Subject: Joint actuator for our robot arm kits

We sell robot arm kits to university labs and technical schools from a catalogue. We need a hollow rotary joint actuator: motor, reduction gear, output support, angle sensing and drive electronics in one can 80 mm across. We expect to sell 1,000 a year.

A joint carries 25 kg on a 0.2 m arm. It needs 50 N m for as long as the user likes at up to 20 rpm, 102 N m for a moment at starts, and 40 rpm lightly loaded. It turns without end stops, with at most 1 arc minute of play. Static ratings at the output are 10.42 kN radial, 23.68 kN axial and 320 N m of tilt, each on its own.

A 13 mm bundle of the user's cables runs through the middle. The length, with bare connectors, is at most 85 mm. The mass target is 0.8 kg.

It must fit our existing links. The fixed link centres on the 80 mm body and has fourteen M2.5 screws on a 73 mm circle in 20 degree steps. The four places left over, at 0, 80, 180 and 260 degrees, are pockets 5 mm wide and 3 mm deep. The moving link's face lies 14.5 mm further forward. It has a 32 mm centring hole and sixteen evenly spaced M3 screws on a 61 mm circle.

The supply is 24 to 48 V, up to 500 W a joint, on XT30 connectors. Power, CAN and EtherCAT are passed on from joint to joint and plug in at the rear. The arm must know its pose at switch-on. Our stop button cuts the supply; a loaded arm may then sink slowly but must not drop. Use is indoors.

Unit cost should stay under 600 euros. A precision turning and milling shop will make it. It has no gear-cutting machines, and there is no money for moulds or casting dies.

---

**What the arm asks of the joint**

25 kg on 0.2 m is 25 × 9.81 × 0.2 = 49 N m, so the 50 N m rating is a holding load and heat matters as much as strength. At 102 N m, each of the link's sixteen M3 screws sees 102 / (16 × 0.0305) = 209 N sideways. The largest loads are static: 23.68 kN axially and 320 N m of tilt, in a can 80 mm across.

**Getting 50 N m around a cable hole**

| Choice | Option | Result |
|---|---|---|
| Reduction | Direct drive | At 20 kPa in an air gap of 35 mm radius, 50 N m needs 50 / (2π × 0.035² × 20,000) = 0.32 m of stack. Lost. |
| | Planetary | A 24 mm sun around the tube in a 66 mm ring gives 1 + 66/24 = 3.75 a stage. Three stages give 53, so about 100 takes four. Lost on length and play. |
| | Strain wave | 200 and 202 teeth give 101 in one stage. Chosen. |
| Output support | Two ball bearings 10 mm apart | 320 / 0.010 = 32 kN on each. Lost. |
| | One crossed roller bearing | Takes all three kinds of load on one row of rollers. Chosen. |
| Angle sensing | Motor side only | Loses the pose if its turn count is lost. Lost. |
| | Motor and output | The output ring is absolute over a turn. Chosen. |

A ratio of 51 would need 50 / (51 × 0.7) + 0.06 = 1.46 N m from the motor. That is about 19 mm of stack in place of 10, which uses up the length and adds to a mass that is already tight. With 101, 40 rpm takes 4,040 rpm at the motor.

The shop can't cut gears, so the strain wave set is bought matched, and so is the sealed bearing.

**Motor against gear**

The stator is 69 mm outside, 48 mm in the bore and 10 mm long, at 0.118 N m/A. I take 0.7 for the gear's efficiency and 0.06 N m for the two fast seals:

- 6.6 A: (6.6 × 0.118 − 0.06) × 101 × 0.7 = 51 N m. The stator is rated at 8.4 A.
- 13 A for a moment: 104 N m.

Copper loss at 50 N m is estimated at 18 W, still to be tested. The stator is bonded into an aluminium housing, and the customer's link has to take the heat on, so it should be metal.

**Keeping the cam central**

The tube leaves no room for a floating coupling, so the oval cam sits rigidly on the shaft and must run true. The two 6706 shaft bearings stand 27 mm apart between centres, with the cam's centre 13 mm ahead of the front one. The cam's pilot is ground with the journals. The rear bearing is bonded in and takes the cam's thrust of up to 100 N. A wave spring of about 18 N preloads the pair.

**Where the torque runs**

The flexspline's flange bolts straight to the bearing's outer ring with fourteen M2.5 screws, at 102 / (14 × 0.0365) = 200 N each. The motor housing behind it reacts only the motor's 13 × 0.118 = 1.5 N m and the cam's thrust, so four long M2.5 screws are enough for it. On the output side, the link's M3 screws clamp the output plate and circular spline to the inner ring. The eight M2 screws between them only hold parts together until the link is on.

**Two angles on one board**

The centre tube carries the output's angle to the rear. Its magnet ring lies inside the motor's ring, in the same plane, so one board reads both. That saves a second board, which helps the cost target. The reading gap is only 0.3 mm. A gauge on the bearing carrier sets both rings, so the lengths of bearing, shaft and hub don't add up in it.

**Pieces and how they are made**

With no money for casting dies, the shop's own metal parts come from bar.

| Piece | Material | Process |
|---|---|---|
| Rear cover, motor housing, bearing carrier | Aluminium 6061-T6 | Turned, milled or drilled; cover and carrier anodised |
| Two encoder hubs | Aluminium 6061-T6 | Turned, drilled |
| Output plate | Aluminium 7075-T6 | Turned, milled, anodised |
| Centre tube | Aluminium 7075-T6 | Turned, drilled, hard anodised |
| Rotor shaft | Steel 42CrMo4 | Turned, milled, seal land hardened, ground |
| Drive and encoder boards | FR4 | Etched, soldered |
| Gap pad | Silicone | Die-cut from sheet |
| Gear set, main bearing, stator, magnets, ball bearings, encoder rings, seals | As supplied | Bought |

The shaft is steel because its drum also carries the magnets' flux. The plate and tube are 7075 for their short threads and thin wall.

**Wiring and heat at the rear**

Three phase leads and two thermistor wires rise through an opening in the carrier and a cutout in the drive board's rim. They end in plugs on the board's rear side. An eight-way header joins the two boards. No lead crosses the moving joint. Two XT30 plugs, two EtherCAT sockets and two CAN sockets let each line in and on. A pad takes the bridge's heat to the cover.

**Building and opening it**

1. Screw the flexspline and then the circular spline to the main bearing.
2. Build the motor: seal, stator, wave spring, rotor, carrier. Fix it behind the flexspline with the four long screws.
3. Ease the cam in from the front while turning it, and screw it to the shaft.
4. Fit the output plate, then pass the tube through from the front.
5. Fit the encoder hubs and rings to the gauge, then both boards and the plugs.
6. Close the cover with four screws.
7. Run the joint in both ways without a load, and set aside any that draws too much or uneven current. The first joints have to show where that limit lies.

For service the cover lifts off, because the tube slides in the cover's bearing with 0.03 mm of play. Both hubs are screwed. After a change of shaft bearings, the motor's ring is bonded anew.

**Check against the brief**

| Target | Verdict |
|---|---|
| 50 N m up to 20 rpm, 25 kg on 0.2 m | To be tested. 51 N m worked out at 6.6 A; the heat depends on the link. The gear's maker must also confirm 50 N m without end and 102 N m at peak. At 24 V, about 20 V of back voltage at 20 rpm leaves little to drive the current. |
| 102 N m peak | To be tested. 104 N m worked out, so the margin is thin. |
| 40 rpm | To be tested at 48 V. Missed at 24 V: taking the motor's amperes as rms, its back voltage is 0.118 × 423 × √(2/3) = 41 V. Will the buyer take 40 rpm at 48 V only? A winding for 24 V would need at least 41 / 24 = 1.7 times the current. |
| No end stops | Met: nothing stops the output and no lead crosses the joint. The user's own bundle twists as it turns. |
| Play within 1 arc minute | To be tested on the bought gear set |
| Radial 10.42 kN | To be tested. The bearing's rating is 17.7 kN, factor 1.7, but the link's M3 screws must also hold 10,420 / 16 = 651 N each without slipping. Clamping with about 4 kN (class 12.9) at a friction of 0.15, they hold 600 N, so the centring pilots must be worked out for this load. |
| Tilt 320 N m | To be tested. As 3.2 kN at 100 mm it equals 3.2 + 2 × 320 / 62 = 13.5 kN, factor 1.3 on the rollers, but it also loads the inner ring's thin wall. |
| Axial 23.68 kN | To be tested. The rating is 44 kN, but the inner ring has only 2.4 mm of wall under its raceway, with an estimated 1,200 to 1,400 MPa when pulled. The bearing's maker must approve that wall, also for the tilt, or thicken it. When the output is pushed, the link's M2.5 screws see 23,680 / (14 × 3.39) = 500 MPa, so they need class 10.9 or 12.9. |
| 80 mm across | Met: the body is 80 mm |
| Length 85 mm | Met as drawn: 75 mm, from centring flange to power plugs. The stop relay must fit in the 10 mm left. |
| 13 mm cable bundle | Met: 15 mm bore |
| Mass 0.8 kg | Missed: about 0.91 kg estimated. The main bearing, gear set and motor parts alone come to 0.61 kg. The other 0.30 kg would have to shrink to 0.19, which I don't see in the shop's parts. Will the buyer take 0.91 kg, plus the stop relay? |
| Both links' interfaces | Met in sizes and places; the four screw heads, 4.5 mm wide and 2.5 mm high, fit the pockets. The fits of the 32 and 80 mm centring diameters are still to be agreed with the customer. |
| 24 to 48 V, 500 W | To be tested at 48 V. 102 N m at 20 rpm takes 102 × 2.09 / 0.7 = 305 W plus copper loss. Peak torque at 40 rpm would exceed 500 W. Missed at 24 V, where the supply rail's 13 A peak allows only 312 W; will the buyer take the lower power? The drive's software, still to be written, must hold its input to 500 W and to its share of the plug's 15 A, which is set for each joint. At the limit it must slow the joint before it gives up torque. |
| Power and buses passed on at the rear | Met in connectors, two of each. All joints fed through one plug share its 15 A, which is 720 W at 48 V, so two can't draw 500 W at once. Will the buyer take that, or feed the arm at a second place? |
| Pose known at switch-on | To be tested. The output ring's 32 and 31 pole pairs repeat once a turn; whole turns need an outside battery. |
| Sinks but does not drop | Missed as drawn. The drive shorts the winding, which brakes with up to 1.4 N m against 49 / 101 = 0.49 N m. The switches need gate voltage to stay closed, and a shorted winding feeds none back once the supply is cut. A relay that closes without power must short the three phase leads; its contacts and room are to be worked out, perhaps at some cost in length, and this must be tried with the supply cut. |
| Indoor use | Met. The connector windows are open. |
| 600 euros | Not costed; quotes for 1,000 a year are needed before release. Bar stock, bought gear set, shared encoder board and no brake serve it. |

Two weak spots remain. Without a brake, the joint can't hold a load with the power off; the brief lets it sink slowly. The cam's centring relies on close fits: with every limit at its worst it could run an estimated 0.09 mm off, so the run-in at the end of the build has to sort out such joints. This stays open until the gear's maker says how much it bears; the seats may need closer limits. The mass is over target too, but that is for the buyer to accept.

**A stop that could let the arm fall**

The model that follows doesn't have the relay yet. It holds up release, because 25 kg could come down on someone. The buyer must also answer on mass, 24 V and the shared power before the joint goes in the catalogue.

design.py (build123d, millimetres) builds the pieces and their assembly, and ends with product, the parts list, where each made piece names the folder of its shop programs. Its other words: bodies: what moves as one, the first standing still; joins: how the copies of a body hold; joints: a tree, each at 0 in the pose drawn; flexible: thin and springy; couples: gears, screws, belts and cables; cables: drawn only; order: each copy with the way it comes from, and how far; show: about six seconds of the product at work; stands: false if it is held, hung or bolted down; mounted: what a wall, door or bench holds; part_of: the larger machine; yearly: how many are made in a year; spec: the ratings, loads, sizes and flows of such a product; drives: what moves each axis; tools: tool points with their payload; unit: two parts of one bought reducer or screw; tolerances: datums, sizes and fits that matter, by piece. Part 1 of 2:

FILE: design.py
"""Hollow-shaft strain wave joint actuator, 80 mm, ratio 101, two encoders, no brake.

Each piece is built about the joint's axis, with z toward the rear cover. Angles are seen from the rear.
"""
from math import cos, dist, hypot, radians, sin

from build123d import *


# ---------------------------------------------------------------- outside
BODY_D = 80
OUTPUT_D = 67
PLATE_T = 3.5
SPLINE_T = 5
PROJECTION = 14.5  # output face to the black ring
RING_L = 14.5
FLANGE_T = 3
HOUSING_L = 23
COVER_L = 14
BOLT_R = 36.5  # ring screws, mounting holes and cover screws
EDGE = 0.5  # chamfer on the end faces
LEAD = 0.3  # chamfer at seams, and lead-in of seats and spigots
FINE = 0.2  # broken edge
PILOT_PLAY, COVER_PLAY = 0.03, 0.1  # on the diameter of spigots, and of the cover's
# The cam is rigid on its shaft, so each pilot between it and the teeth is a close fit, and its bearings stand far apart.
COAXIAL, COAXIAL_GROUND = 0.025, 0.01  # the zone for the axis of a turned bearing seat, and of the shaft's ground nose
GEAR_PLAY, CARRIER_PLAY = 0.01, 0.03  # on the diameter of those pilots and the front bearing's seat; of the carrier's spigot (H6/g6)
GLUE_PLAY = 0.04  # on the diameter of bonded seats
STATOR_PLAY = 0.1  # a bond line that bears the housing's growth when hot
SEAT_PLAY = 0.02  # on the diameter of ball bearings that are bonded in
DOWEL_PRESS, CASE_PRESS, SEAL_PRESS = 0.02, 0.04, 0.15  # interference on the diameter of pins, thin steel cases and rubber
TIGHT = 0.01  # on the diameter of bearing journals (k5)

# ---------------------------------------------------------------- standard parts
PITCH = {1.6: 0.35, 2: 0.4, 2.5: 0.45, 3: 0.5}
CLEAR = {1.6: 1.8, 2: 2.2, 2.5: 2.7, 3: 3.5}
CAP_HEAD = {2: (3.8, 1.5), 2.5: (4.5, 2)}  # ISO 4762: head, key
SUNK_HEAD = {1.6: (3.2, 0.9), 2: (4.48, 1.3)}  # countersunk, M2 to ISO 10642: head, key
SET_D, SET_L = 1.6, 2  # ISO 4026
CORD = 1  # O-rings
REBATE_W, REBATE_H = 1.25, 0.8  # squeezes the cord by a fifth
LIP_GRIP = 0.1  # a lip seal's squeeze on its shaft
SHAFT_BEARING = (30, 37, 4)  # 6706
TUBE_BEARING = (17, 23, 4)  # 6703
SHAFT_SEAL = (28, 35, 4)
TUBE_SEAL = (18, 24, 3)
WEAR_BORE, WEAR_L = 17.4, 8  # the hardened sleeve on which that seal runs
SPRING_GAP, SPRING_FREE, SPRING_T, SPRING_WAVES = 1, 1.8, 0.3, 4  # 18 N of preload, 9 to 21 over the tolerances

# ---------------------------------------------------------------- output plate and centre tube
RETAIN_ANGLES, NOTCH_W, NOTCH_H = [45 + 90 * k for k in range(4)], 5, 0.4  # screws in notches that run out in the rim's chamfer hold the plate until the load is bolted on
SPLINE_ANGLES, RETAIN_DEPTH = [a + 45 for a in RETAIN_ANGLES], 5  # four more hold the circular spline; the threads of both
OUTPUT_BOLT_R, OUTPUT_PLACES = 30.5, 16
OUTPUT_ANGLES = [RETAIN_ANGLES[0] + (k + 0.5) * 360 / OUTPUT_PLACES for k in range(OUTPUT_PLACES)]
RECESS_D, RECESS_H = 52, 1.5
PLATE_WEB, PLATE_HOLLOW_D = 1.3, 50.6  # hollow from behind, between boss and spigot
GEAR_PILOT_D, PLATE_PILOT_D, PLATE_SPIGOT, GROOVE_W = 54, 53, 1, 1.5
TUBE_SEAT, TUBE_DEPTH = 0.5, 3.1  # the tube's flange lies this far under the output face; its threads
PLATE_BOSS_D, PLATE_BOSS_Z = 28.6, 5.3  # keeps those threads out of the grease
TUBE_BORE = 15  # it opens to 18 at the output end
TUBE_D = TUBE_SEAL[0]
TUBE_JOURNAL = TUBE_BEARING[0] - PILOT_PLAY  # the tube slides in its bearing, so the cover lifts off
BAND_W, BAND_H = 3, 0.1  # the set screws bite in a sunk band, so their marks don't hold the hub on
TUBE_END = 2.5  # under the rear face
TUBE_FLANGE_D, TUBE_PROUD = 32, 2  # pilot for the load
TUBE_FLANGE_T = TUBE_PROUD + TUBE_SEAT
TUBE_SCREW_R, TUBE_SCREW_ANGLES = 12.5, [60 * k for k in range(6)]

# ---------------------------------------------------------------- crossed roller bearing
# It comes sealed and preloaded from the gear's maker, with both rings hardened through; C0r 17.7 kN, C0a 44 kN.
RACE_R, ROLLER_D, ROLLER_L, ROLLERS = 31, 4, 3.9, 44  # thin spacers part them, left out
RACE_AT, RACE_LAND, RACE_GAP = 7, 6.6, 0.2  # from the ring's front face; land width; half the gap between the rings
RACE_V = (ROLLER_D + 0.02) / 2 ** 0.5  # roller circle to the bottom of each vee; drawn with play, where sorted rollers give a light preload
ROOT_W = 0.5
MAIN_SEAL, CASE_T = (66, 69, 2.5), 0.3  # its steel case holds by 70 N, where the warm gear's air pushes with 6
RING_RELIEF_D, RING_BORE = 68, 66
RING_PLACES, RING_ANGLE = 18, 111
RING_ANGLES = [RING_ANGLE + k * 360 / RING_PLACES for k in range(RING_PLACES)]
TIE_ANGLES = [RING_ANGLES[k] for k in (0, 4, 9, 13)]
MOUNT_ANGLES = [a for a in RING_ANGLES if a not in TIE_ANGLES]
FLEX_ANGLES = MOUNT_ANGLES  # the flexspline's screws take the rear ends of the same holes
MOUNT_DEPTH, FLEX_DEPTH, LOAD_DEPTH = 7, 5.7, 6  # threads
PLUG_D, PLUG_ANGLE, PLUG_SUNK = 6.5, 341, 0.2  # pinned in first and ground with the raceway; it lies off the line of the load
PIN_D, PLUG_PIN_L, PLUG_PIN_IN = 2, 18, 12  # the pin stands proud, and clocks flexspline and housing
INNER_FLANGE_L = 8.7
INNER_BORE, INNER_STEP = 51.6, 10.5  # under the raceway the wall is thicker, for the axial load

# ---------------------------------------------------------------- strain wave set, size 20
FLEX_TEETH, SPLINE_TEETH = 200, 202
RATIO = SPLINE_TEETH / (SPLINE_TEETH - FLEX_TEETH)
CUP_R, CUP_WALL, TOOTH_R, TOOTH_W = 24.8, 0.3, 25.45, 8  # the cup's mouth is drawn round, at the crest of its wave, and the teeth as bands
MESH_AT = 5  # from the output face
COLLAR_L, COLLAR_WALL, DIAPHRAGM_T = 2.2, 0.8, 0.35
CAM_R, WAVE, FLEX_BEARING_R, FLEX_BEARING_W = 17.78, 0.25, 24.5, 7.2
FLEX_RACE_T, FLEX_BALL_D, FLEX_BALLS = 1.3, 4.76, 23
CAM_L, CAM_RECESS_D, CAM_RECESS_H, CAM_WEB = 7.8, 30, 2.8, 2
CAM_SCREW_R, CAM_SCREW_ANGLES, CAM_DEPTH = 11.75, [45, 135, 225, 315], 3.6

# ---------------------------------------------------------------- motor
STATOR_D, STATOR_BORE, STACK, STATOR_AT = 69, 48, 10, 4  # 20 kPa in the air gap at the rated torque
SLOTS, YOKE, TOOTH, TIP, SLOT_MOUTH = 18, 2, 3.6, 1, 1.6
COIL_W, END_TURN, STAR_T = 2.2, 2.5, 1  # 12 A/mm2 at that torque
POLES, MAGNET_T, MAGNET_ARC, AIR_GAP = 20, 1.8, 15.5, 0.4
DRUM_R = STATOR_BORE / 2 - AIR_GAP - MAGNET_T
DRUM_WALL, SHAFT_WALL, DRUM_LIP = 1.7, 1, 0.7
SHAFT_NOSE_BORE, SHAFT_NOSE_L, SHAFT_BORE = 19, 5.2, 24.4  # the tube's seal goes in from the rear
SHOULDER_D = 31.8
SCALLOP_W, NOSE_SCALLOP, TAIL_SCALLOP = 4, (11.7, 54), (14, 58)  # lighten both ends between their threads: outer radius, arc
BEARING_SPAN = 23  # clear between the two shaft bearings
TAIL_SHORT = 0.2  # the shaft ends inside its rear bearing, so the encoder's hub clamps the inner ring to the shoulder

# ---------------------------------------------------------------- housing and carrier
HOUSING_SPIGOT, HOUSING_FLOOR, HOUSING_BORE = 1.8, 1.4, 65.4
BOSS_D, BOSS_L, SEAL_STOP_D, SEAL_STOP_L = 40, 18, 33, 0.8
RELIEF_D, RELIEF_FROM, RELIEF_TO = 78, 12.3, 19  # lightens the wall
LIGHT_R, LIGHT_D = 37, 3.6  # so do holes through it, between the threads and pins
POCKET_D, POCKET_H, TIE_DEPTH = 4.8, 2.8, 5.4
PIN_HOLE_D, PIN_HOLE_H = 2.05, 3.5
COVER_ANGLES = [10.5 + 90 * k for k in range(4)]
CARRIER_ANGLES = [RING_ANGLE - 60 + 90 * k for k in range(4)]
DOWEL_ANGLE, DOWEL_D, DOWEL_HOLE_D, DOWEL_L, DOWEL_IN = 31, 2.5, 2.6, 6, 4
LIGHT_ANGLES = [a for a in range(RING_ANGLE % 10, 360, 10) if a not in [b % 360 for b in (*TIE_ANGLES, *CARRIER_ANGLES, DOWEL_ANGLE, PLUG_ANGLE)]]
CARRIER_FLANGE, CARRIER_SPIGOT, CARRIER_RIM_BORE = 2, 2.5, 68.6
WELL_D, WELL_WALL, WELL_FLOOR, BEARING_STOP_D = 57.2, 1.2, 1, 34.6
POST_W = 6
WAY_R, WAY_W = 28.8, 7.6  # cable ways
WAYS = [(76, [90, 210]), (36, [350])]  # arc, places; beside the short one the deck backs the encoder board at its header
EAR_R, EAR_ANGLES = 31.2, [150 + 120 * k for k in range(3)]

# ---------------------------------------------------------------- encoders
# Each ring has two multipole tracks, one pole pair apart, on a steel back. Its reader gets 21 to 33 mT, needs 19,
# and sees under 0.01 of the other ring.
MOTOR_TRACK, OUTPUT_TRACK, TRACK_T = (41, 56), (20, 34), 1.3
MOTOR_READ_R, OUTPUT_READ_R, TRACK_PITCH = 24.28, 13.48, 3.6  # between the tracks; 64 pole pairs of 2.56, and 32 of 3
READ_GAP, SENSOR_H = 0.3, 0.9
RING_BOND = 0.25  # epoxy under the motor's ring: a gauge on the carrier's deck holds the ring at its reading gap while it sets
HUB_WEB, HUB_WALL, HUB_SPIGOT, HUB_CLEAR = 1.3, 1, 1.5, 0.4
MOTOR_SEAT_D, OUTPUT_SEAT_D = 46, 27  # the hubs' faces under the rings
HUB_SCREW_R, HUB_DEPTH = 13.6, 3.3  # the motor's hub is screwed to the shaft's end
SET_ANGLES, SET_AT, COLLAR_END = [75, 165], 1.5, 3.1  # the output's hub is held by set screws, this far behind the encoder board
ENCODER_D, ENCODER_HOLE, ENCODER_T, EAR_W = 60, 21.2, 1, 5.6

# ---------------------------------------------------------------- drive board
BOARD_D, BOARD_HOLE, BOARD_T, BOARD_UNDER = 77, 21, 1.6, 6.7  # its top lies this far under the rear face
STANDOFF_L, STANDOFF_AF, STANDOFF_STUD, STANDOFF_DEPTH = 4, 3.5, 6, 3
XT30_L, XT30_W, XT30_H, XT30_PITCH, XT30_LEG = 10.2, 5.2, 10.7, 5, 1.8
POWER_R, POWER_ANGLE, POWER_APART = 27.3, 128, 7
SOCKET_W, SOCKET_H, SOCKET_WALL, LOCK_W = 2.9, 4.25, 0.4, 1.1  # 1 mm pitch
ETHERCAT_SOCKETS = [(-6.8, 25.3, 105), (-0.7, 27, 105)]  # x, y, angle
CAN_SOCKETS = [(7.9, 27, 69), (14.1, 24.1, 57)]
BATTERY_SOCKET = (28.9, 11.4, 54)
PROGRAM_SOCKET = (22.5, 19.5, 45)
FET_L, FET_W, FET_H = 6, 5, 1
HIGH_X, LOW_X, BRIDGE_ROWS = -19.4, -26.8, (8, 0.5, -7)
PAD_L, PAD_W, PAD_T, PAD_R = 21, 14, 5.5, 1.5  # squeezed to 4.5
PHASE_PINS, PHASE_PITCH, PHASE_LEG = (-16, -26), 3.5, 1.9  # MR30
MR30_W, MR30_H, MR30_BACK, MR30_MOUTH, MR30_DEEP, MR30_GRIP = 11.9, 5.2, 4.15, 13.25, 6, 6
WIRE_R, WIRE_ANGLE, WIRE_PITCH = 31.2, 338, 2.1  # the motor's leads rise here
WIRE_BOW = (12.5, -16.5, 260)  # x, y and heading of the phase leads, half way to their plug
CUTOUT_R, CUTOUT_W = 28.5, 12.5  # a cutout in the rim lets them by
SIDE_DEEP, SIDE_H, PLUG_IN, PLUG_OUT = 4.25, 2.9, 3, 1.8  # side-entry sockets
PLUG_GRIP = 0.04  # plugs hold in their sockets by friction
THERMISTOR_SOCKET = (15.5, 10, 290)
LINK, LINK_WAYS, LINK_PITCH = (15, -13, 45), (2, 4), 1.27  # a header and its socket join the two boards
LINK_GAP, LINK_BASE, LINK_PIN, LINK_PIN_L = 3.5, 0.8, 0.4, 2
LINK_SPARE = 0.4  # the socket stops short of the header's base, so the drive board seats on its posts alone

# ---------------------------------------------------------------- rear cover
COVER_BORE, COVER_T, COVER_HOLE = 77.6, 1.2, 19.6
COVER_BOSS_D, BEARING_UNDER = 25.4, 2
LUG_R, LUG_BLEND = 3, 2.2
WINDOW_R = 1.4
LONG_WINDOW = [(-27.4, 21.5), (-19, 10.7), (-7.4, 19.8), (3.7, 22.7), (1.1, 32.4), (-11.6, 29), (-15.5, 30.8)]
BUS_WINDOW = [(4, 23.6), (10.5, 21.4), (15.6, 17.9), (19.7, 23.9), (13.1, 28.3), (12, 30), (6.6, 32)]
SMALL_WINDOW = (*BATTERY_SOCKET, 6.6, 4.8)  # x, y, angle, length, width
LAMP_D, LAMPS = 2, [(29.1, -0.7), (14.6, -30.2)]

# ---------------------------------------------------------------- the stack, from the output face
INNER_Z = PLATE_T + SPLINE_T
RING_Z = PROJECTION
RACE_Z = RING_Z + RACE_AT
FLEX_Z = RING_Z + RING_L
HOUSING_Z = FLEX_Z + FLANGE_T
COVER_Z = HOUSING_Z + HOUSING_L
REAR_Z = COVER_Z + COVER_L
CAM_Z = MESH_AT + FINE
SHAFT_Z = CAM_Z + CAM_RECESS_H + CAM_WEB
SHAFT_SEAL_Z = HOUSING_Z - BOSS_L
SPRING_Z = SHAFT_SEAL_Z + SHAFT_SEAL[2] + SEAL_STOP_L
FRONT_BEARING_Z = SPRING_Z + SPRING_GAP
REAR_BEARING_Z = FRONT_BEARING_Z + SHAFT_BEARING[2] + BEARING_SPAN
STATOR_Z = HOUSING_Z + STATOR_AT
WEAR_Z = SHAFT_Z + SHAFT_NOSE_L + (TUBE_SEAL[2] - WEAR_L) / 2
MOTOR_HUB_Z = REAR_BEARING_Z + SHAFT_BEARING[2]
BOARD_TOP = REAR_Z - BOARD_UNDER
BOARD_Z = BOARD_TOP - BOARD_T
ENCODER_Z = BOARD_Z - LINK_GAP - ENCODER_T
TRACK_Z = ENCODER_Z - SENSOR_H - READ_GAP - TRACK_T
OUTPUT_HUB_Z = TRACK_Z - HUB_WALL
SET_Z = ENCODER_Z + ENCODER_T + SET_AT
TUBE_BEARING_Z = REAR_Z - BEARING_UNDER - TUBE_BEARING[2]
CARRIER_DECK = ENCODER_Z - COVER_Z
POST_H = BOARD_Z - COVER_Z
LUG_Z = BOARD_TOP + STANDOFF_L - COVER_Z


def polar(r, angle):
    return r * cos(radians(angle)), r * sin(radians(angle))


def circle_of(r, angles):
    return [polar(r, a) for a in angles]


def beside(r, angle, aside):
    """The point at r along a ray, and aside from it to the left."""
    (x, y), (u, v) = polar(r, angle), polar(aside, angle + 90)
    return x + u, y + v


POWER_PLUGS = [(*beside(POWER_R, POWER_ANGLE, side * POWER_APART / 2), POWER_ANGLE) for side in (-1, 1)]
FETS = [(x, y) for y in BRIDGE_ROWS for x in (HIGH_X, LOW_X)]


def chamfered(section):
    """The corners of a half section, given as (radius, z) or (radius, z, chamfer)."""
    points = []
    for k, (r, z, *size) in enumerate(section):
        for other in (section[k - 1], section[(k + 1) % len(section)]) if size else ():
            share = size[0] / hypot(other[0] - r, other[1] - z)
            points.append((r + (other[0] - r) * share, z + (other[1] - z) * share))
        if not size:
            points.append((r, z))
    return points


def half_section(section):
    with BuildSketch(Plane.XZ) as sketch:
        Polygon(*chamfered(section), align=None)
    return sketch.sketch


def holes(r, angles, z, front=False):
    """Places on a bolt circle, on a face that looks to the rear or to the front."""
    return Locations(*[Location((x, y, z), (180 * front, 0, 0)) for x, y in circle_of(r, angles)])


def drilled_depth(d, thread_depth):
    return thread_depth + 2.5 * PITCH[d]


def tapped(d, depth):
    Hole(d / 2, depth)
    Hole((d - PITCH[d]) / 2, drilled_depth(d, depth))


def countersunk(depth, d=2, sunk=0):
    CounterSinkHole(CLEAR[d] / 2, SUNK_HEAD[d][0] / 2 + sunk, depth, 90)


def arc_slots(r, width, arc, angles):
    with BuildSketch() as slots:
        for angle in angles:
            SlotArc(Edge.make_circle(r, Plane.XY, angle - arc / 2, angle + arc / 2), width)
    return slots.sketch


# ================================================================ made pieces
# Each half section starts at the front end of the bore, and runs outward, along the outside and back through the bore.
PLATE_SECTION = [
    (TUBE_D / 2, TUBE_SEAT + REBATE_H, LEAD), (TUBE_D / 2 + REBATE_W, TUBE_SEAT + REBATE_H), (TUBE_D / 2 + REBATE_W, TUBE_SEAT),
    (RECESS_D / 2, TUBE_SEAT), (RECESS_D / 2, 0, LEAD), (OUTPUT_D / 2, 0, EDGE), (OUTPUT_D / 2, PLATE_T, LEAD),
    ((PLATE_PILOT_D - PILOT_PLAY) / 2, PLATE_T), ((PLATE_PILOT_D - PILOT_PLAY) / 2, PLATE_T + PLATE_SPIGOT, LEAD),
    (PLATE_BOSS_D / 2, PLATE_T + PLATE_SPIGOT), (PLATE_BOSS_D / 2, PLATE_BOSS_Z, FINE), (TUBE_D / 2, PLATE_BOSS_Z, LEAD)]
GROOVE_R = (GEAR_PILOT_D + CORD) / 2


def make_output_plate():
    with BuildPart() as plate:
        revolve(half_section(PLATE_SECTION), Axis.Z)
        with BuildSketch():
            Circle(RECESS_D / 2)
            Circle(TUBE_FLANGE_D / 2, mode=Mode.SUBTRACT)
        extrude(amount=RECESS_H, mode=Mode.SUBTRACT)
        with BuildSketch(Plane.XY.offset(PLATE_T)):
            Circle(GROOVE_R + GROOVE_W / 2)
            Circle(GROOVE_R - GROOVE_W / 2, mode=Mode.SUBTRACT)
        extrude(amount=-REBATE_H, mode=Mode.SUBTRACT)
        with BuildSketch(Plane.XY.offset(RECESS_H + PLATE_WEB)):
            Circle(PLATE_HOLLOW_D / 2)
            Circle(PLATE_BOSS_D / 2, mode=Mode.SUBTRACT)
        extrude(amount=PLATE_T, mode=Mode.SUBTRACT)
        with BuildSketch():
            with PolarLocations(OUTPUT_BOLT_R + NOTCH_W / 2, len(RETAIN_ANGLES), RETAIN_ANGLES[0]):
                SlotCenterToCenter(NOTCH_W, NOTCH_W)
        extrude(amount=NOTCH_H, mode=Mode.SUBTRACT)
        with holes(OUTPUT_BOLT_R, OUTPUT_ANGLES, 0):
            Hole(CLEAR[3] / 2)
        with holes(OUTPUT_BOLT_R, RETAIN_ANGLES, NOTCH_H, front=True):
            countersunk(PLATE_T)
        with holes(TUBE_SCREW_R, TUBE_SCREW_ANGLES, TUBE_SEAT):
            tapped(2, TUBE_DEPTH)
    return plate.part


WEAR_AT, BAND_AT, TUBE_L = WEAR_Z - TUBE_SEAT, SET_Z - TUBE_SEAT, REAR_Z - TUBE_END - TUBE_SEAT
STEM_R, WEAR_SEAT_R, BAND_R = (TUBE_D - PILOT_PLAY) / 2, (WEAR_BORE + CASE_PRESS) / 2, TUBE_JOURNAL / 2 - BAND_H
TUBE_SECTION = [
    (TUBE_BORE / 2, -TUBE_FLANGE_T, (TUBE_D - TUBE_BORE) / 2), (TUBE_FLANGE_D / 2, -TUBE_FLANGE_T, LEAD), (TUBE_FLANGE_D / 2, 0, FINE),
    (STEM_R, 0), (STEM_R, WEAR_AT), (WEAR_SEAT_R, WEAR_AT), (WEAR_SEAT_R, WEAR_AT + WEAR_L), (TUBE_JOURNAL / 2, WEAR_AT + WEAR_L + 1),
    (TUBE_JOURNAL / 2, TUBE_L, LEAD), (TUBE_BORE / 2, TUBE_L, FINE)]


def make_centre_tube():
    with BuildPart() as tube:
        revolve(half_section(TUBE_SECTION), Axis.Z)
        with BuildSketch(Plane.XY.offset(BAND_AT)):
            Circle(STEM_R)
            Circle(BAND_R, mode=Mode.SUBTRACT)
        extrude(amount=BAND_W / 2, both=True, mode=Mode.SUBTRACT)
        with holes(TUBE_SCREW_R, TUBE_SCREW_ANGLES, -TUBE_FLANGE_T, front=True):
            countersunk(TUBE_FLANGE_T)
    return tube.part


SHAFT_L = MOTOR_HUB_Z - TAIL_SHORT - SHAFT_Z
JOURNAL_R = (SHAFT_BEARING[0] + TIGHT) / 2
NOSE_R = (SHAFT_SEAL[0] - GEAR_PLAY) / 2
JOURNAL_FROM = FRONT_BEARING_Z - LEAD - SHAFT_Z
FRONT_SHOULDER = FRONT_BEARING_Z + SHAFT_BEARING[2] - SHAFT_Z
REAR_SHOULDER = REAR_BEARING_Z - SHAFT_Z
DRUM_FROM, DRUM_TO = STATOR_Z - DRUM_LIP - SHAFT_Z, STATOR_Z + STACK - SHAFT_Z
SHAFT_SEAL_TO = SHAFT_NOSE_L + TUBE_SEAL[2] + FINE
SHAFT_SECTION = [
    (SHAFT_NOSE_BORE / 2, 0, LEAD), (NOSE_R, 0, LEAD), (NOSE_R, JOURNAL_FROM), (JOURNAL_R, JOURNAL_FROM, LEAD),
    (JOURNAL_R, FRONT_SHOULDER), (SHOULDER_D / 2, FRONT_SHOULDER), (SHOULDER_D / 2, DRUM_FROM), (DRUM_R + DRUM_LIP, DRUM_FROM, FINE),
    (DRUM_R + DRUM_LIP, DRUM_FROM + DRUM_LIP), (DRUM_R - GLUE_PLAY / 2, DRUM_FROM + DRUM_LIP), (DRUM_R - GLUE_PLAY / 2, DRUM_TO, LEAD),
    (SHOULDER_D / 2, DRUM_TO), (SHOULDER_D / 2, REAR_SHOULDER), (JOURNAL_R, REAR_SHOULDER), (JOURNAL_R, SHAFT_L, FINE),
    (SHAFT_BORE / 2, SHAFT_L, FINE), (SHAFT_BORE / 2, SHAFT_SEAL_TO + EDGE), (TUBE_SEAL[1] / 2, SHAFT_SEAL_TO),
    (TUBE_SEAL[1] / 2, SHAFT_NOSE_L), (SHAFT_NOSE_BORE / 2, SHAFT_NOSE_L)]
SHAFT_HOLLOWS = [  # under the front journal, the stem and the drum: radius, from, to
    (SHAFT_BEARING[0] / 2 - SHAFT_WALL, JOURNAL_FROM + SHAFT_WALL, FRONT_SHOULDER + SHAFT_WALL),
    (SHOULDER_D / 2 - SHAFT_WALL, FRONT_SHOULDER + SHAFT_WALL, DRUM_FROM + SHAFT_WALL),
    (DRUM_R - DRUM_WALL, DRUM_FROM + SHAFT_WALL, DRUM_TO - SHAFT_WALL)]
SCALLOP_ANGLES = [a + 45 for a in CAM_SCREW_ANGLES]


def hollow(r, start, end):
    return half_section([(0, start), (r, start), (r, end), (0, end)])


def make_rotor_shaft():
    with BuildPart() as shaft:
        revolve(half_section(SHAFT_SECTION), Axis.Z)
        for room in SHAFT_HOLLOWS:
            revolve(hollow(*room), Axis.Z, mode=Mode.SUBTRACT)
        for (r, arc), start, end in ((NOSE_SCALLOP, 0, SHAFT_NOSE_L), (TAIL_SCALLOP, DRUM_TO - SHAFT_WALL, SHAFT_L)):
            extrude(Pos(Z=start) * arc_slots(r - SCALLOP_W / 2, SCALLOP_W, arc, SCALLOP_ANGLES), end - start, dir=(0, 0, 1), mode=Mode.SUBTRACT)
        with holes(CAM_SCREW_R, CAM_SCREW_ANGLES, 0):
            tapped(2, CAM_DEPTH)
        with holes(HUB_SCREW_R, CAM_SCREW_ANGLES, SHAFT_L):
            tapped(1.6, HUB_DEPTH)
    return shaft.part


SEAT_R, SPIGOT_R = (SHAFT_BEARING[1] + GEAR_PLAY) / 2, (RING_BORE - GEAR_PLAY) / 2
SEAL_TO, SEAT_FROM, SEAT_TO = SHAFT_SEAL[2] - BOSS_L, SPRING_Z - HOUSING_Z, FRONT_BEARING_Z + SHAFT_BEARING[2] + EDGE - HOUSING_Z
FLOOR_AT = HOUSING_FLOOR - HOUSING_SPIGOT
HOUSING_SECTION = [
    (SHAFT_SEAL[1] / 2, -BOSS_L, LEAD), (BOSS_D / 2, -BOSS_L, EDGE), (BOSS_D / 2, -HOUSING_SPIGOT),
    (SPIGOT_R, -HOUSING_SPIGOT, LEAD), (SPIGOT_R, 0), (BODY_D / 2, 0, LEAD),
    (BODY_D / 2, HOUSING_L, FINE), (STATOR_D / 2, HOUSING_L, LEAD), (STATOR_D / 2, STATOR_AT), (HOUSING_BORE / 2, STATOR_AT, FINE),
    (HOUSING_BORE / 2, FLOOR_AT, HOUSING_SPIGOT), (SEAT_R + FINE, FLOOR_AT, LEAD), (SEAT_R + FINE, SEAT_TO + 1), (SEAT_R, SEAT_TO), (SEAT_R, SEAT_FROM),
    (SEAL_STOP_D / 2, SEAT_FROM), (SEAL_STOP_D / 2, SEAL_TO), (SHAFT_SEAL[1] / 2, SEAL_TO)]
HOUSING_HOLLOW = (RELIEF_D / 2, RELIEF_FROM, RELIEF_TO)
REAR_LAND = HOUSING_L - RELIEF_TO


def make_motor_housing():
    with BuildPart() as housing:
        revolve(half_section(HOUSING_SECTION), Axis.Z)
        revolve(hollow(*HOUSING_HOLLOW), Axis.Z, mode=Mode.SUBTRACT)
        with holes(BOLT_R, FLEX_ANGLES, 0):  # room for the flexspline's screw heads
            Hole(POCKET_D / 2, POCKET_H)
        with holes(BOLT_R, TIE_ANGLES, 0):
            tapped(2.5, TIE_DEPTH)
        with holes(BOLT_R, [PLUG_ANGLE], 0):
            Hole(PIN_HOLE_D / 2, PIN_HOLE_H)
        with holes(BOLT_R, CARRIER_ANGLES, HOUSING_L):
            Hole(2 / 2, REAR_LAND + 1)
        with holes(BOLT_R, [DOWEL_ANGLE], HOUSING_L):
            Hole((DOWEL_D - DOWEL_PRESS) / 2, REAR_LAND + 1)
        with holes(LIGHT_R, LIGHT_ANGLES, HOUSING_L):
            Hole(LIGHT_D / 2)
    return housing.part


CARRIER_R, REAR_SEAT_R = (COVER_BORE - COVER_PLAY) / 2, (SHAFT_BEARING[1] + SEAT_PLAY) / 2
CARRIER_SEAT, CARRIER_STOP = REAR_BEARING_Z - COVER_Z, MOTOR_HUB_Z - COVER_Z
CARRIER_PILOT_R = (STATOR_D - CARRIER_PLAY) / 2
CARRIER_SECTION = [
    (REAR_SEAT_R, CARRIER_SEAT, LEAD), (BOSS_D / 2, CARRIER_SEAT, LEAD), (BOSS_D / 2, CARRIER_STOP - LEAD),
    (WELL_D / 2 + WELL_WALL, CARRIER_STOP - LEAD, EDGE), (WELL_D / 2 + WELL_WALL, -CARRIER_SPIGOT),
    (CARRIER_PILOT_R, -CARRIER_SPIGOT, LEAD), (CARRIER_PILOT_R, 0), (CARRIER_R, 0, FINE),
    (CARRIER_R, POST_H, LEAD), (CARRIER_RIM_BORE / 2, POST_H, FINE), (CARRIER_RIM_BORE / 2, CARRIER_DECK), (WELL_D / 2, CARRIER_DECK, FINE),
    (WELL_D / 2, CARRIER_STOP + WELL_FLOOR), (BEARING_STOP_D / 2, CARRIER_STOP + WELL_FLOOR, FINE),
    (BEARING_STOP_D / 2, CARRIER_STOP), (REAR_SEAT_R, CARRIER_STOP)]


def make_bearing_carrier():
    with BuildPart() as carrier:
        revolve(half_section(CARRIER_SECTION), Axis.Z)
        with BuildSketch(Plane.XY.offset(CARRIER_FLANGE)):  # four posts are left of the rim
            Circle(BODY_D / 2)
            with PolarLocations(BOLT_R, len(COVER_ANGLES), COVER_ANGLES[0]):
                Rectangle(2 * POST_W, POST_W, mode=Mode.SUBTRACT)
        extrude(amount=POST_H, mode=Mode.SUBTRACT)
        for arc, angles in WAYS:
            extrude(arc_slots(WAY_R, WAY_W, arc, angles), POST_H, both=True, mode=Mode.SUBTRACT)
        with holes(BOLT_R, COVER_ANGLES, 0):
            Hole(2 / 2)
        with holes(EAR_R, EAR_ANGLES, 0):
            Hole(2 / 2)
        with holes(BOLT_R, CARRIER_ANGLES, 0):
            Hole(CLEAR[2] / 2)
        with holes(BOLT_R, [DOWEL_ANGLE], 0):
            Hole(DOWEL_HOLE_D / 2)
    return carrier.part


TRACK_AT, DISC_AT = TRACK_Z - MOTOR_HUB_Z, WELL_FLOOR + HUB_CLEAR
BOND_AT = TRACK_AT - RING_BOND
HUB_BORE, HUB_PILOT_R, RISER_R = SHAFT_BORE - 2 * HUB_WALL, (MOTOR_TRACK[0] - GLUE_PLAY) / 2, BEARING_STOP_D / 2 - HUB_CLEAR
MOTOR_HUB_SECTION = [
    (HUB_BORE / 2, -HUB_SPIGOT), ((SHAFT_BORE - GEAR_PLAY) / 2, -HUB_SPIGOT, LEAD), ((SHAFT_BORE - GEAR_PLAY) / 2, 0), (SHOULDER_D / 2, 0),
    (RISER_R, EDGE), (RISER_R, DISC_AT), (MOTOR_SEAT_D / 2, DISC_AT, FINE), (MOTOR_SEAT_D / 2, BOND_AT), (HUB_PILOT_R, BOND_AT),
    (HUB_PILOT_R, TRACK_AT + HUB_WALL, LEAD), (HUB_PILOT_R - HUB_WALL, TRACK_AT + HUB_WALL), (HUB_PILOT_R - HUB_WALL, TRACK_AT - HUB_CLEAR),
    (RISER_R - HUB_WALL, TRACK_AT - HUB_CLEAR), (RISER_R - HUB_WALL, HUB_WEB), (HUB_BORE / 2, HUB_WEB)]


def make_motor_encoder_hub():
    with BuildPart() as hub:
        revolve(half_section(MOTOR_HUB_SECTION), Axis.Z)
        with holes(HUB_SCREW_R, CAM_SCREW_ANGLES, HUB_WEB):
            countersunk(HUB_WEB, 1.6)
    return hub.part


SLEEVE_BORE, SLEEVE_R = TUBE_JOURNAL + SEAT_PLAY, (OUTPUT_TRACK[0] - GLUE_PLAY) / 2
SLEEVE_L = ENCODER_Z + ENCODER_T + COLLAR_END - OUTPUT_HUB_Z
OUTPUT_HUB_SECTION = [
    (SLEEVE_BORE / 2, 0, LEAD), (OUTPUT_SEAT_D / 2, 0, FINE), (OUTPUT_SEAT_D / 2, HUB_WALL), (SLEEVE_R, HUB_WALL),
    (SLEEVE_R, SLEEVE_L, FINE), (SLEEVE_BORE / 2, SLEEVE_L, FINE)]


def make_output_encoder_hub():
    with BuildPart() as hub:
        revolve(half_section(OUTPUT_HUB_SECTION), Axis.Z)
        with Locations((0, 0, SET_Z - OUTPUT_HUB_Z)), Locations(*[Rot(Z=a) * Pos(X=SLEEVE_R) * Rot(Y=90) for a in SET_ANGLES]):
            Hole(SET_D / 2, SET_L)
    return hub.part


COVER_FLOOR, COVER_SEAT, COVER_SEAT_R = COVER_L - COVER_T, TUBE_BEARING_Z - COVER_Z, (TUBE_BEARING[1] + SEAT_PLAY) / 2
COVER_SECTION = [
    (COVER_BORE / 2, 0, LEAD), (BODY_D / 2, 0, FINE), (BODY_D / 2, COVER_L, EDGE), (COVER_HOLE / 2, COVER_L, LEAD),
    (COVER_HOLE / 2, COVER_L - BEARING_UNDER), (COVER_SEAT_R, COVER_L - BEARING_UNDER), (COVER_SEAT_R, COVER_SEAT, LEAD),
    (COVER_BORE / 2, COVER_SEAT)]


def cover_pocket():
    """The floor of the cover, between its wall, the four lugs and the bearing boss."""
    with BuildSketch() as pocket:
        with Locations(Rot(Z=CARRIER_ANGLES[0])):
            Circle(COVER_BORE / 2)
        with PolarLocations(BOLT_R, len(COVER_ANGLES), COVER_ANGLES[0]):
            Circle(LUG_R, mode=Mode.SUBTRACT)
        fillet([v for v in pocket.vertices() if min(dist((v.X, v.Y), lug) for lug in circle_of(BOLT_R, COVER_ANGLES)) < LUG_R + FINE], LUG_BLEND)
        Circle(COVER_BOSS_D / 2, mode=Mode.SUBTRACT)
    return pocket.sketch


def windows():
    with BuildSketch() as sketch:
        Polygon(*LONG_WINDOW, align=None)
        Polygon(*BUS_WINDOW, align=None)
        with Locations(SMALL_WINDOW[:2]):
            Rectangle(*SMALL_WINDOW[3:], rotation=SMALL_WINDOW[2])
        fillet(sketch.vertices(), WINDOW_R)
    return sketch.sketch


def make_rear_cover():
    with BuildPart() as cover:
        revolve(half_section(COVER_SECTION), Axis.Z)
        with BuildSketch(Plane.XY.offset(COVER_SEAT)):
            Circle(COVER_BORE / 2)
            Circle(COVER_BOSS_D / 2, mode=Mode.SUBTRACT)
        extrude(amount=LUG_Z - COVER_SEAT, mode=Mode.SUBTRACT)
        extrude(Pos(Z=LUG_Z) * cover_pocket(), COVER_FLOOR - LUG_Z, dir=(0, 0, 1), mode=Mode.SUBTRACT)
        extrude(Pos(Z=LUG_Z) * windows(), COVER_L, dir=(0, 0, 1), mode=Mode.SUBTRACT)
        with Locations(*LAMPS):
            Hole(LAMP_D / 2)
        rims = cover.faces().sort_by(Axis.Z)[-1].inner_wires()
        chamfer([edge for rim in rims if hypot(*tuple(rim.bounding_box().center())[:2]) > 1 for edge in rim.edges()], FINE)
        with holes(BOLT_R, COVER_ANGLES, COVER_L):
            countersunk(COVER_L - LUG_Z)
    return cover.part


def drive_board_outline():
    with BuildSketch() as outline:
        Circle(BOARD_D / 2)
        Circle(BOARD_HOLE / 2, mode=Mode.SUBTRACT)
        with PolarLocations(BOARD_D / 2, 1, WIRE_ANGLE):
            RectangleRounded(BOARD_D - 2 * CUTOUT_R, CUTOUT_W, 1, mode=Mode.SUBTRACT)
    return outline.sketch


POWER_PINS = [(x + u, y + v, angle) for x, y, angle in POWER_PLUGS for u, v in (polar(side * XT30_PITCH / 2, angle) for side in (-1, 1))]


def make_drive_board():
    with BuildPart() as board:
        extrude(drive_board_outline(), BOARD_T)
        with holes(BOLT_R, COVER_ANGLES, 0):
            Hole(CLEAR[2] / 2)
        with Locations(*[pin[:2] for pin in POWER_PINS]):
            Hole(XT30_LEG / 2)
        with Locations(PHASE_PINS), GridLocations(0, PHASE_PITCH, 1, 3):
            Hole(PHASE_LEG / 2)
    return board.part


def encoder_board_outline():
    with BuildSketch() as outline:
        Circle(ENCODER_D / 2)
        with PolarLocations(EAR_R - EAR_W / 2, len(EAR_ANGLES), EAR_ANGLES[0]):
            SlotCenterToCenter(EAR_W, EAR_W)
        fillet([v for v in outline.vertices() if abs(hypot(v.X, v.Y) - ENCODER_D / 2) < 0.01 and abs(v.Y) > 0.01], 1)
        Circle(ENCODER_HOLE / 2, mode=Mode.SUBTRACT)
    return outline.sketch


def make_encoder_board():
    with BuildPart() as board:
        extrude(encoder_board_outline(), ENCODER_T)
        with holes(EAR_R, EAR_ANGLES, 0):
            Hole(CLEAR[2] / 2)
    return board.part


def make_gap_pad():
    with BuildPart() as pad:
        with BuildSketch():
            RectangleRounded(PAD_W, PAD_L, PAD_R)
        extrude(amount=PAD_T)
    return pad.part


# ================================================================ bought pieces
UP = (Align.CENTER, Align.CENTER, Align.MIN)
DOWN = (Align.CENTER, Align.CENTER, Align.MAX)


def make_turned(section):
    with BuildPart() as piece:
        revolve(half_section(section), Axis.Z)
    return piece.part


def vee(side, z):
    """A raceway from front to rear, with a groove at its root for the grinding wheel and for grease: side 1 in the outer ring, -1 in the inner."""
    land, root, half, groove = RACE_R + side * RACE_GAP, RACE_R + side * RACE_V, RACE_V - RACE_GAP, ROOT_W / 2
    return [(land, z - half), (root - side * groove, z - groove), (root, z - groove), (root, z + groove), (root - side * groove, z + groove), (land, z + half)]


SEAL_SEAT_L = MAIN_SEAL[2] + FINE
OUTER_SECTION = [
    (MAIN_SEAL[1] / 2, 0, FINE), (BODY_D / 2, 0, EDGE), (BODY_D / 2, RING_L, FINE),
    (RING_BORE / 2 + REBATE_W, RING_L), (RING_BORE / 2 + REBATE_W, RING_L - REBATE_H), (RING_BORE / 2, RING_L - REBATE_H, FINE),
    (RING_BORE / 2, RACE_AT + RACE_LAND / 2, EDGE), (RACE_R + RACE_GAP, RACE_AT + RACE_LAND / 2, FINE), *vee(1, RACE_AT)[::-1],
    (RACE_R + RACE_GAP, RACE_AT - RACE_LAND / 2, LEAD), (RING_RELIEF_D / 2, RACE_AT - RACE_LAND / 2, EDGE),
    (RING_RELIEF_D / 2, SEAL_SEAT_L), (MAIN_SEAL[1] / 2, SEAL_SEAT_L)]

PLUG_PLANE = Plane((0, 0, RACE_AT), z_dir=(*polar(1, PLUG_ANGLE), 0))


def make_outer_ring():
    with BuildPart() as ring:
        revolve(half_section(OUTER_SECTION), Axis.Z)
        with holes(BOLT_R, TIE_ANGLES, 0):
            Hole(CLEAR[2.5] / 2)
        with holes(BOLT_R, MOUNT_ANGLES, 0):  # the fixed link bolts on here
            Hole((2.5 - PITCH[2.5]) / 2)
            Hole(2.5 / 2, MOUNT_DEPTH)
        with holes(BOLT_R, FLEX_ANGLES, RING_L):
            Hole(2.5 / 2, FLEX_DEPTH)
        with holes(BOLT_R, [PLUG_ANGLE], RING_L):
            Hole(PIN_D / 2, PLUG_PIN_IN + EDGE)
        with BuildSketch(PLUG_PLANE):
            Circle(PLUG_D / 2)
        extrude(amount=BODY_D, mode=Mode.SUBTRACT)
    return ring.part


INNER_RACE_AT = RACE_Z - INNER_Z
INNER_L = INNER_RACE_AT + RACE_LAND / 2 - FINE
INNER_SECTION = [
    (GEAR_PILOT_D / 2 + REBATE_W, 0), (MAIN_SEAL[0] / 2, 0, EDGE), (MAIN_SEAL[0] / 2, INNER_FLANGE_L, LEAD),
    (RACE_R - RACE_GAP, INNER_FLANGE_L, EDGE), *vee(-1, INNER_RACE_AT), (RACE_R - RACE_GAP, INNER_L, LEAD),
    (INNER_BORE / 2, INNER_L, 1), (INNER_BORE / 2, INNER_STEP + 1), (GEAR_PILOT_D / 2, INNER_STEP),
    (GEAR_PILOT_D / 2, REBATE_H, FINE), (GEAR_PILOT_D / 2 + REBATE_W, REBATE_H)]


def make_inner_ring():
    with BuildPart() as ring:
        revolve(half_section(INNER_SECTION), Axis.Z)
        with holes(OUTPUT_BOLT_R, OUTPUT_ANGLES, 0):
            tapped(3, LOAD_DEPTH)
        with holes(OUTPUT_BOLT_R, RETAIN_ANGLES + SPLINE_ANGLES, 0):
            tapped(2, RETAIN_DEPTH)
    return ring.part


def make_loading_plug():
    """It carries its share of the outer raceway."""
    with BuildPart() as plug:
        with BuildSketch(PLUG_PLANE):
            Circle(PLUG_D / 2)
        extrude(amount=BODY_D / 2 - PLUG_SUNK)
        revolve(half_section(OUTER_SECTION), Axis.Z, mode=Mode.INTERSECT)
        with holes(BOLT_R, [PLUG_ANGLE], 0):
            Hole(PIN_D / 2)
    return plug.part


SEAL_R, CASE_R = MAIN_SEAL[0] / 2, (MAIN_SEAL[1] + CASE_PRESS) / 2
CASE_BORE_R = (SEAL_R + CASE_R) / 2


def make_main_seal_case():
    return make_turned([(CASE_BORE_R, CASE_T), (CASE_R, CASE_T), (CASE_R, MAIN_SEAL[2], FINE), (CASE_R - CASE_T, MAIN_SEAL[2]),
                        (CASE_R - CASE_T, 2 * CASE_T), (CASE_BORE_R, 2 * CASE_T)])


def make_main_seal():
    """The lip and the outer face, vulcanised to the case."""
    width = MAIN_SEAL[2]
    return make_turned([(SEAL_R + CASE_T, 0), (CASE_R - LIP_GRIP, 0), (CASE_R - LIP_GRIP, CASE_T), (CASE_BORE_R, CASE_T), (CASE_BORE_R, 2 * CASE_T),
                        (SEAL_R + 2 * FINE, 0.8 * width), (SEAL_R + FINE, 0.8 * width), (SEAL_R - LIP_GRIP, 0.6 * width)])


def make_flexspline():
    """Only its toothed mouth takes the wave: at the diaphragm it stays as round and as small as it was made."""
    collar, seat, lip = RING_BORE / 2 - COLLAR_WALL, FLANGE_T - HOUSING_SPIGOT - FINE, MESH_AT - FLEX_Z
    with BuildPart() as flexspline:
        revolve(half_section([
            (CUP_R, lip), (TOOTH_R, lip, FINE), (TOOTH_R, lip + TOOTH_W), (CUP_R + CUP_WALL, lip + TOOTH_W + 1.5),
            (FLEX_BEARING_R + CUP_WALL, -COLLAR_L, 0.6), (SPIGOT_R, -COLLAR_L, FINE), (SPIGOT_R, 0), (BODY_D / 2, 0, FINE), (BODY_D / 2, FLANGE_T, LEAD),
            (RING_BORE / 2 + REBATE_W, FLANGE_T), (RING_BORE / 2 + REBATE_W, FLANGE_T - REBATE_H), (RING_BORE / 2, FLANGE_T - REBATE_H),
            (RING_BORE / 2, seat), (collar, seat), (collar, DIAPHRAGM_T - COLLAR_L),
            (FLEX_BEARING_R, DIAPHRAGM_T - COLLAR_L, 0.8), (CUP_R, lip + TOOTH_W + 1.5)]), Axis.Z)
        with holes(BOLT_R, TIE_ANGLES + FLEX_ANGLES, 0):
            Hole(CLEAR[2.5] / 2)
        with holes(BOLT_R, [PLUG_ANGLE], 0):
            Hole(PIN_HOLE_D / 2)
    return flexspline.part


def make_circular_spline():
    hub, end, seat = (GEAR_PILOT_D - GEAR_PLAY) / 2, MESH_AT + TOOTH_W - PLATE_T, PLATE_SPIGOT + FINE
    with BuildPart() as spline:
        revolve(half_section([
            (PLATE_PILOT_D / 2, 0, FINE), (OUTPUT_D / 2, 0, LEAD), (OUTPUT_D / 2, SPLINE_T, LEAD), (hub, SPLINE_T), (hub, end, LEAD),
            (TOOTH_R + 0.05, end, LEAD), (TOOTH_R + 0.05, seat), (PLATE_PILOT_D / 2, seat)]), Axis.Z)
        with holes(OUTPUT_BOLT_R, OUTPUT_ANGLES, 0):
            Hole(CLEAR[3] / 2)
        with holes(OUTPUT_BOLT_R, RETAIN_ANGLES, 0):
            Hole(CLEAR[2] / 2)
        with holes(OUTPUT_BOLT_R, SPLINE_ANGLES, 0, front=True):
            countersunk(SPLINE_T, sunk=FINE)
    return spline.part


def oval(outer, inner):
    with BuildSketch() as band:
        Ellipse(outer + WAVE, outer - WAVE)
        if inner:
            Ellipse(inner + WAVE, inner - WAVE, mode=Mode.SUBTRACT)
    return band.sketch


BALL_R = (CAM_R + FLEX_BEARING_R) / 2
BALL_PLACES = [Pos((BALL_R + WAVE) * cos(radians(a)), (BALL_R - WAVE) * sin(radians(a)), FLEX_BEARING_W / 2) * Rot(Z=a + 90)
               for a in (k * 360 / FLEX_BALLS for k in range(FLEX_BALLS))]


def make_wave_generator():
    """The oval cam, with the races and balls of its flexible bearing."""
    with BuildPart() as generator:
        extrude(oval(CAM_R + FLEX_RACE_T, 0), FLEX_BEARING_W)
        Cylinder(CAM_R - 1, CAM_L, align=UP)
        revolve(half_section([
            (0, 0), (CAM_RECESS_D / 2 + EDGE, 0), (CAM_RECESS_D / 2, EDGE), (CAM_RECESS_D / 2, CAM_RECESS_H), (SHAFT_NOSE_BORE / 2, CAM_RECESS_H),
            (SHAFT_NOSE_BORE / 2, CAM_RECESS_H + CAM_WEB), (SHAFT_SEAL[0] / 2, CAM_RECESS_H + CAM_WEB), (SHAFT_SEAL[0] / 2, CAM_L - LEAD),
            (SHAFT_SEAL[0] / 2 + LEAD, CAM_L), (0, CAM_L)]), Axis.Z, mode=Mode.SUBTRACT)
        with holes(CAM_SCREW_R, CAM_SCREW_ANGLES, 0):
            Hole(CLEAR[2] / 2)
        with Locations(*BALL_PLACES):
            Sphere(FLEX_BALL_D / 2)
        extrude(oval(FLEX_BEARING_R, FLEX_BEARING_R - FLEX_RACE_T), FLEX_BEARING_W)
    return generator.part


def make_ball_cage():
    with BuildPart() as cage:
        extrude(Pos(Z=FLEX_BEARING_W / 2 - 1) * oval(BALL_R + 0.9, BALL_R - 0.9), FLEX_BEARING_W / 2 + 1)
        with Locations(*BALL_PLACES):
            Sphere(FLEX_BALL_D / 2 + 0.03, mode=Mode.SUBTRACT)
    return cage.part


YOKE_R, TIP_R = STATOR_D / 2 - YOKE, STATOR_BORE / 2 + TIP

def make_stator():
    with BuildPart() as stator:
        with BuildSketch():
            Circle((STATOR_D - STATOR_PLAY) / 2)
            Circle(YOKE_R, mode=Mode.SUBTRACT)
            Circle(TIP_R)
            with PolarLocations((YOKE_R + TIP_R) / 2, SLOTS):
                Rectangle(YOKE_R - TIP_R + TIP, TOOTH)
            with PolarLocations(TIP_R, SLOTS, 180 / SLOTS):
                Rectangle(3 * TIP, SLOT_MOUTH, mode=Mode.SUBTRACT)
            Circle(STATOR_BORE / 2, mode=Mode.SUBTRACT)
        extrude(amount=STACK)
    return stator.part


def make_winding():
    """Eighteen tooth coils, and the ring that joins them in star and carries the leads."""
    start, end = TIP_R + FINE, YOKE_R - 0.5
    with BuildPart() as coil:
        with BuildSketch(Plane.YZ.offset(start)):
            with Locations((0, STACK / 2)):
                RectangleRounded(TOOTH + 2 * COIL_W, STACK + 2 * END_TURN, COIL_W + EDGE)
                Rectangle(TOOTH, STACK, mode=Mode.SUBTRACT)
        extrude(amount=end - start)
    with BuildPart() as winding:
        with PolarLocations(0, SLOTS):
            add(coil.part)
        with BuildSketch(Plane.XY.offset(STACK + END_TURN - FINE)):
            Circle(end)
            Circle(start + EDGE, mode=Mode.SUBTRACT)
        extrude(amount=STAR_T + FINE)
    return winding.part


def make_magnet():
    with BuildPart() as magnet:
        revolve(half_section([(DRUM_R, 0), (DRUM_R + MAGNET_T, 0), (DRUM_R + MAGNET_T, STACK), (DRUM_R, STACK)]), Axis.Z, MAGNET_ARC)
    return magnet.part


def make_track(bore, d):
    return make_turned([(bore / 2, 0, FINE), (d / 2, 0), (d / 2, TRACK_T), (bore / 2, TRACK_T)])


def make_wear_sleeve():
    return make_turned([(WEAR_BORE / 2, 0), (STEM_R, 0), (STEM_R, WEAR_L, FINE), (WEAR_BORE / 2, WEAR_L)])


def make_bearing_inner(bore, d, width):
    ring = (d - bore) / 6
    with BuildPart() as inner:
        revolve(half_section([(bore / 2, 0, FINE), (bore / 2 + ring, 0), (bore / 2 + ring, width), (bore / 2, width, FINE)]), Axis.Z)
        with Locations((0, 0, width / 2)):
            Torus((bore + d) / 4, 0.8 * ring + 0.01, mode=Mode.SUBTRACT)
    return inner.part


def make_bearing_outer(bore, d, width):
    """The outer ring with its balls and shields; the shields stand back from its faces."""
    ring = (d - bore) / 6
    gap, r = bore / 2 + ring + 0.05, d / 2 - ring
    shield = [(r, LEAD + FINE), (gap, LEAD + FINE), (gap, LEAD), (r, LEAD), (r, 0)]
    with BuildPart() as outer:
        revolve(half_section([*shield, (d / 2, 0, FINE), (d / 2, width, FINE), *[(x, width - z) for x, z in shield[::-1]]]), Axis.Z)
        with Locations((0, 0, width / 2)), PolarLocations((bore + d) / 4, round(0.6 * bore), 5), Locations(Rot(Z=90)):
            Sphere(0.8 * ring)
    return outer.part


def make_lip_seal(shaft, bore, width):
    """Its back is at z = 0, and its lip faces the grease."""
    r, out = shaft / 2, (bore + SEAL_PRESS) / 2
    wall = (out - r) / 4
    return make_turned([(r + wall, 0), (out, 0, FINE), (out, width, FINE), (out - wall, width), (out - wall, wall), (r + 2 * wall, wall),
                        (r + wall, 0.8 * width), (r + wall / 2, 0.8 * width), (r - LIP_GRIP, 0.6 * width)])


def make_o_ring(bore):
    with BuildPart() as ring:
        Torus((bore + CORD) / 2, CORD / 2)
    return ring.part


def make_wave_spring():
    """Drawn at its free height."""
    def rim(r):
        return Edge.make_spline([Vector(*polar(r, a), (SPRING_FREE - SPRING_T) / 2 * cos(radians(SPRING_WAVES * a))) for a in range(0, 360, 15)], periodic=True)
    with BuildPart() as spring:
        strip = Face.make_surface_from_curves(rim(BEARING_STOP_D / 2 - EDGE), rim(SHAFT_BEARING[1] / 2 - FINE))
        extrude(Pos(Z=-SPRING_T / 2) * strip, SPRING_T, dir=(0, 0, 1))
    return spring.part


def make_pin(d, length, edge=FINE):
    return make_turned([(0, 0), (d / 2, 0, edge), (d / 2, length, edge), (0, length)])


def make_screw(d, length, head, key, key_depth):
    """head: its half section from the shank to the top."""
    with BuildPart() as screw:
        revolve(half_section([(0, -length), (d / 2, -length, 0.12 * d), *head, (0, head[-1][1])]), Axis.Z)
        with BuildSketch(Plane.XY.offset(head[-1][1])):
            RegularPolygon(key / 2, 6, major_radius=False)
        extrude(amount=-key_depth, mode=Mode.SUBTRACT)
    return screw.part


def make_cap_screw(d, length):
    head, key = CAP_HEAD[d]
    return make_screw(d, length, [(d / 2, 0), (head / 2, 0), (head / 2, d, d / 10)], key, 0.55 * d)


def make_countersunk_screw(d, length):
    head, key = SUNK_HEAD[d]
    return make_screw(d, length, [(d / 2, (d - head) / 2), (head / 2, 0)], key, 0.45 * d)


def make_set_screw():
    return make_screw(SET_D, SET_L, [(SET_D / 2, 0)], 0.7, 0.7)


def make_standoff():
    with BuildPart() as standoff:
        with BuildSketch():
            RegularPolygon(STANDOFF_AF / 2, 6, major_radius=False)
        extrude(amount=STANDOFF_L)
        revolve(half_section([(0, -STANDOFF_STUD), (1, -STANDOFF_STUD, FINE), (1, 0), (0, 0)]), Axis.Z)
        with Locations((0, 0, STANDOFF_L)):
            Hole(2 / 2, STANDOFF_DEPTH)
    return standoff.part


def keyed(length, width):
    """The outline of XT30 and MR30 plugs: square at +x, rounded at -x."""
    with BuildSketch() as outline:
        Rectangle(length, width)
        fillet(outline.vertices().group_by(Axis.X)[0], 0.42 * width)
        fillet(outline.vertices().group_by(Axis.X)[-1], LEAD)
    return outline.sketch


XT30_WALL, XT30_DEEP, XT30_PIN = 0.55, 6, 2


def make_power_plug():
    with BuildPart() as plug:
        extrude(keyed(XT30_L, XT30_W), XT30_H)
        extrude(Pos(Z=XT30_H) * keyed(XT30_L - 2 * XT30_WALL, XT30_W - 2 * XT30_WALL), -XT30_DEEP, mode=Mode.SUBTRACT)
        with GridLocations(XT30_PITCH, 0, 2, 1):
            Hole(XT30_PIN / 2)
    return plug.part


def make_power_pin():
    leg, top = XT30_LEG / 2 - 0.05, XT30_H - 1
    with BuildPart() as pin:
        revolve(half_section([(0, -BOARD_T - 0.8), (leg, -BOARD_T - 0.8, FINE), (leg, 0), (XT30_PIN / 2, 0), (XT30_PIN / 2, top), (0, top)]), Axis.Z)
        fillet(pin.edges().sort_by(Axis.Z)[-1], 0.8)
        with Locations((0, 0, top)), PolarLocations(0, 2, 0, 180):
            Box(2 * XT30_PIN, FINE, 3.5, align=DOWN, mode=Mode.SUBTRACT)
    return pin.part


def make_socket(ways, lock=False):
    """An upright socket of 1 mm pitch; with lock, it has a channel for the plug's latch on its -y side."""
    length, shift = ways + 2, lock * LOCK_W / 2
    with BuildPart() as socket:
        Box(length, SOCKET_W + 2 * shift, SOCKET_H, align=UP)
        with Locations((0, shift, 1)):
            Box(length - 2 * SOCKET_WALL, SOCKET_W - 2 * SOCKET_WALL - shift, SOCKET_H, align=UP, mode=Mode.SUBTRACT)
            with GridLocations(1, 0, ways, 1):
                Box(FINE, 0.6, SOCKET_H / 2, align=UP)
        if lock:
            with Locations((0, -SOCKET_W / 2 + SOCKET_WALL, 1)):
                Box(length / 2, LOCK_W, SOCKET_H, align=UP, mode=Mode.SUBTRACT)
    return socket.part


def make_side_socket(ways):
    """A socket of 1 mm pitch whose mouth looks along +x."""
    with BuildPart() as socket:
        Box(SIDE_DEEP, ways + 2, SIDE_H, align=UP)
        with Locations((SIDE_DEEP / 2, 0, SIDE_H / 2)):
            Box(2 * PLUG_IN, ways + 1, SIDE_H - 2 * SOCKET_WALL, mode=Mode.SUBTRACT)
    return socket.part
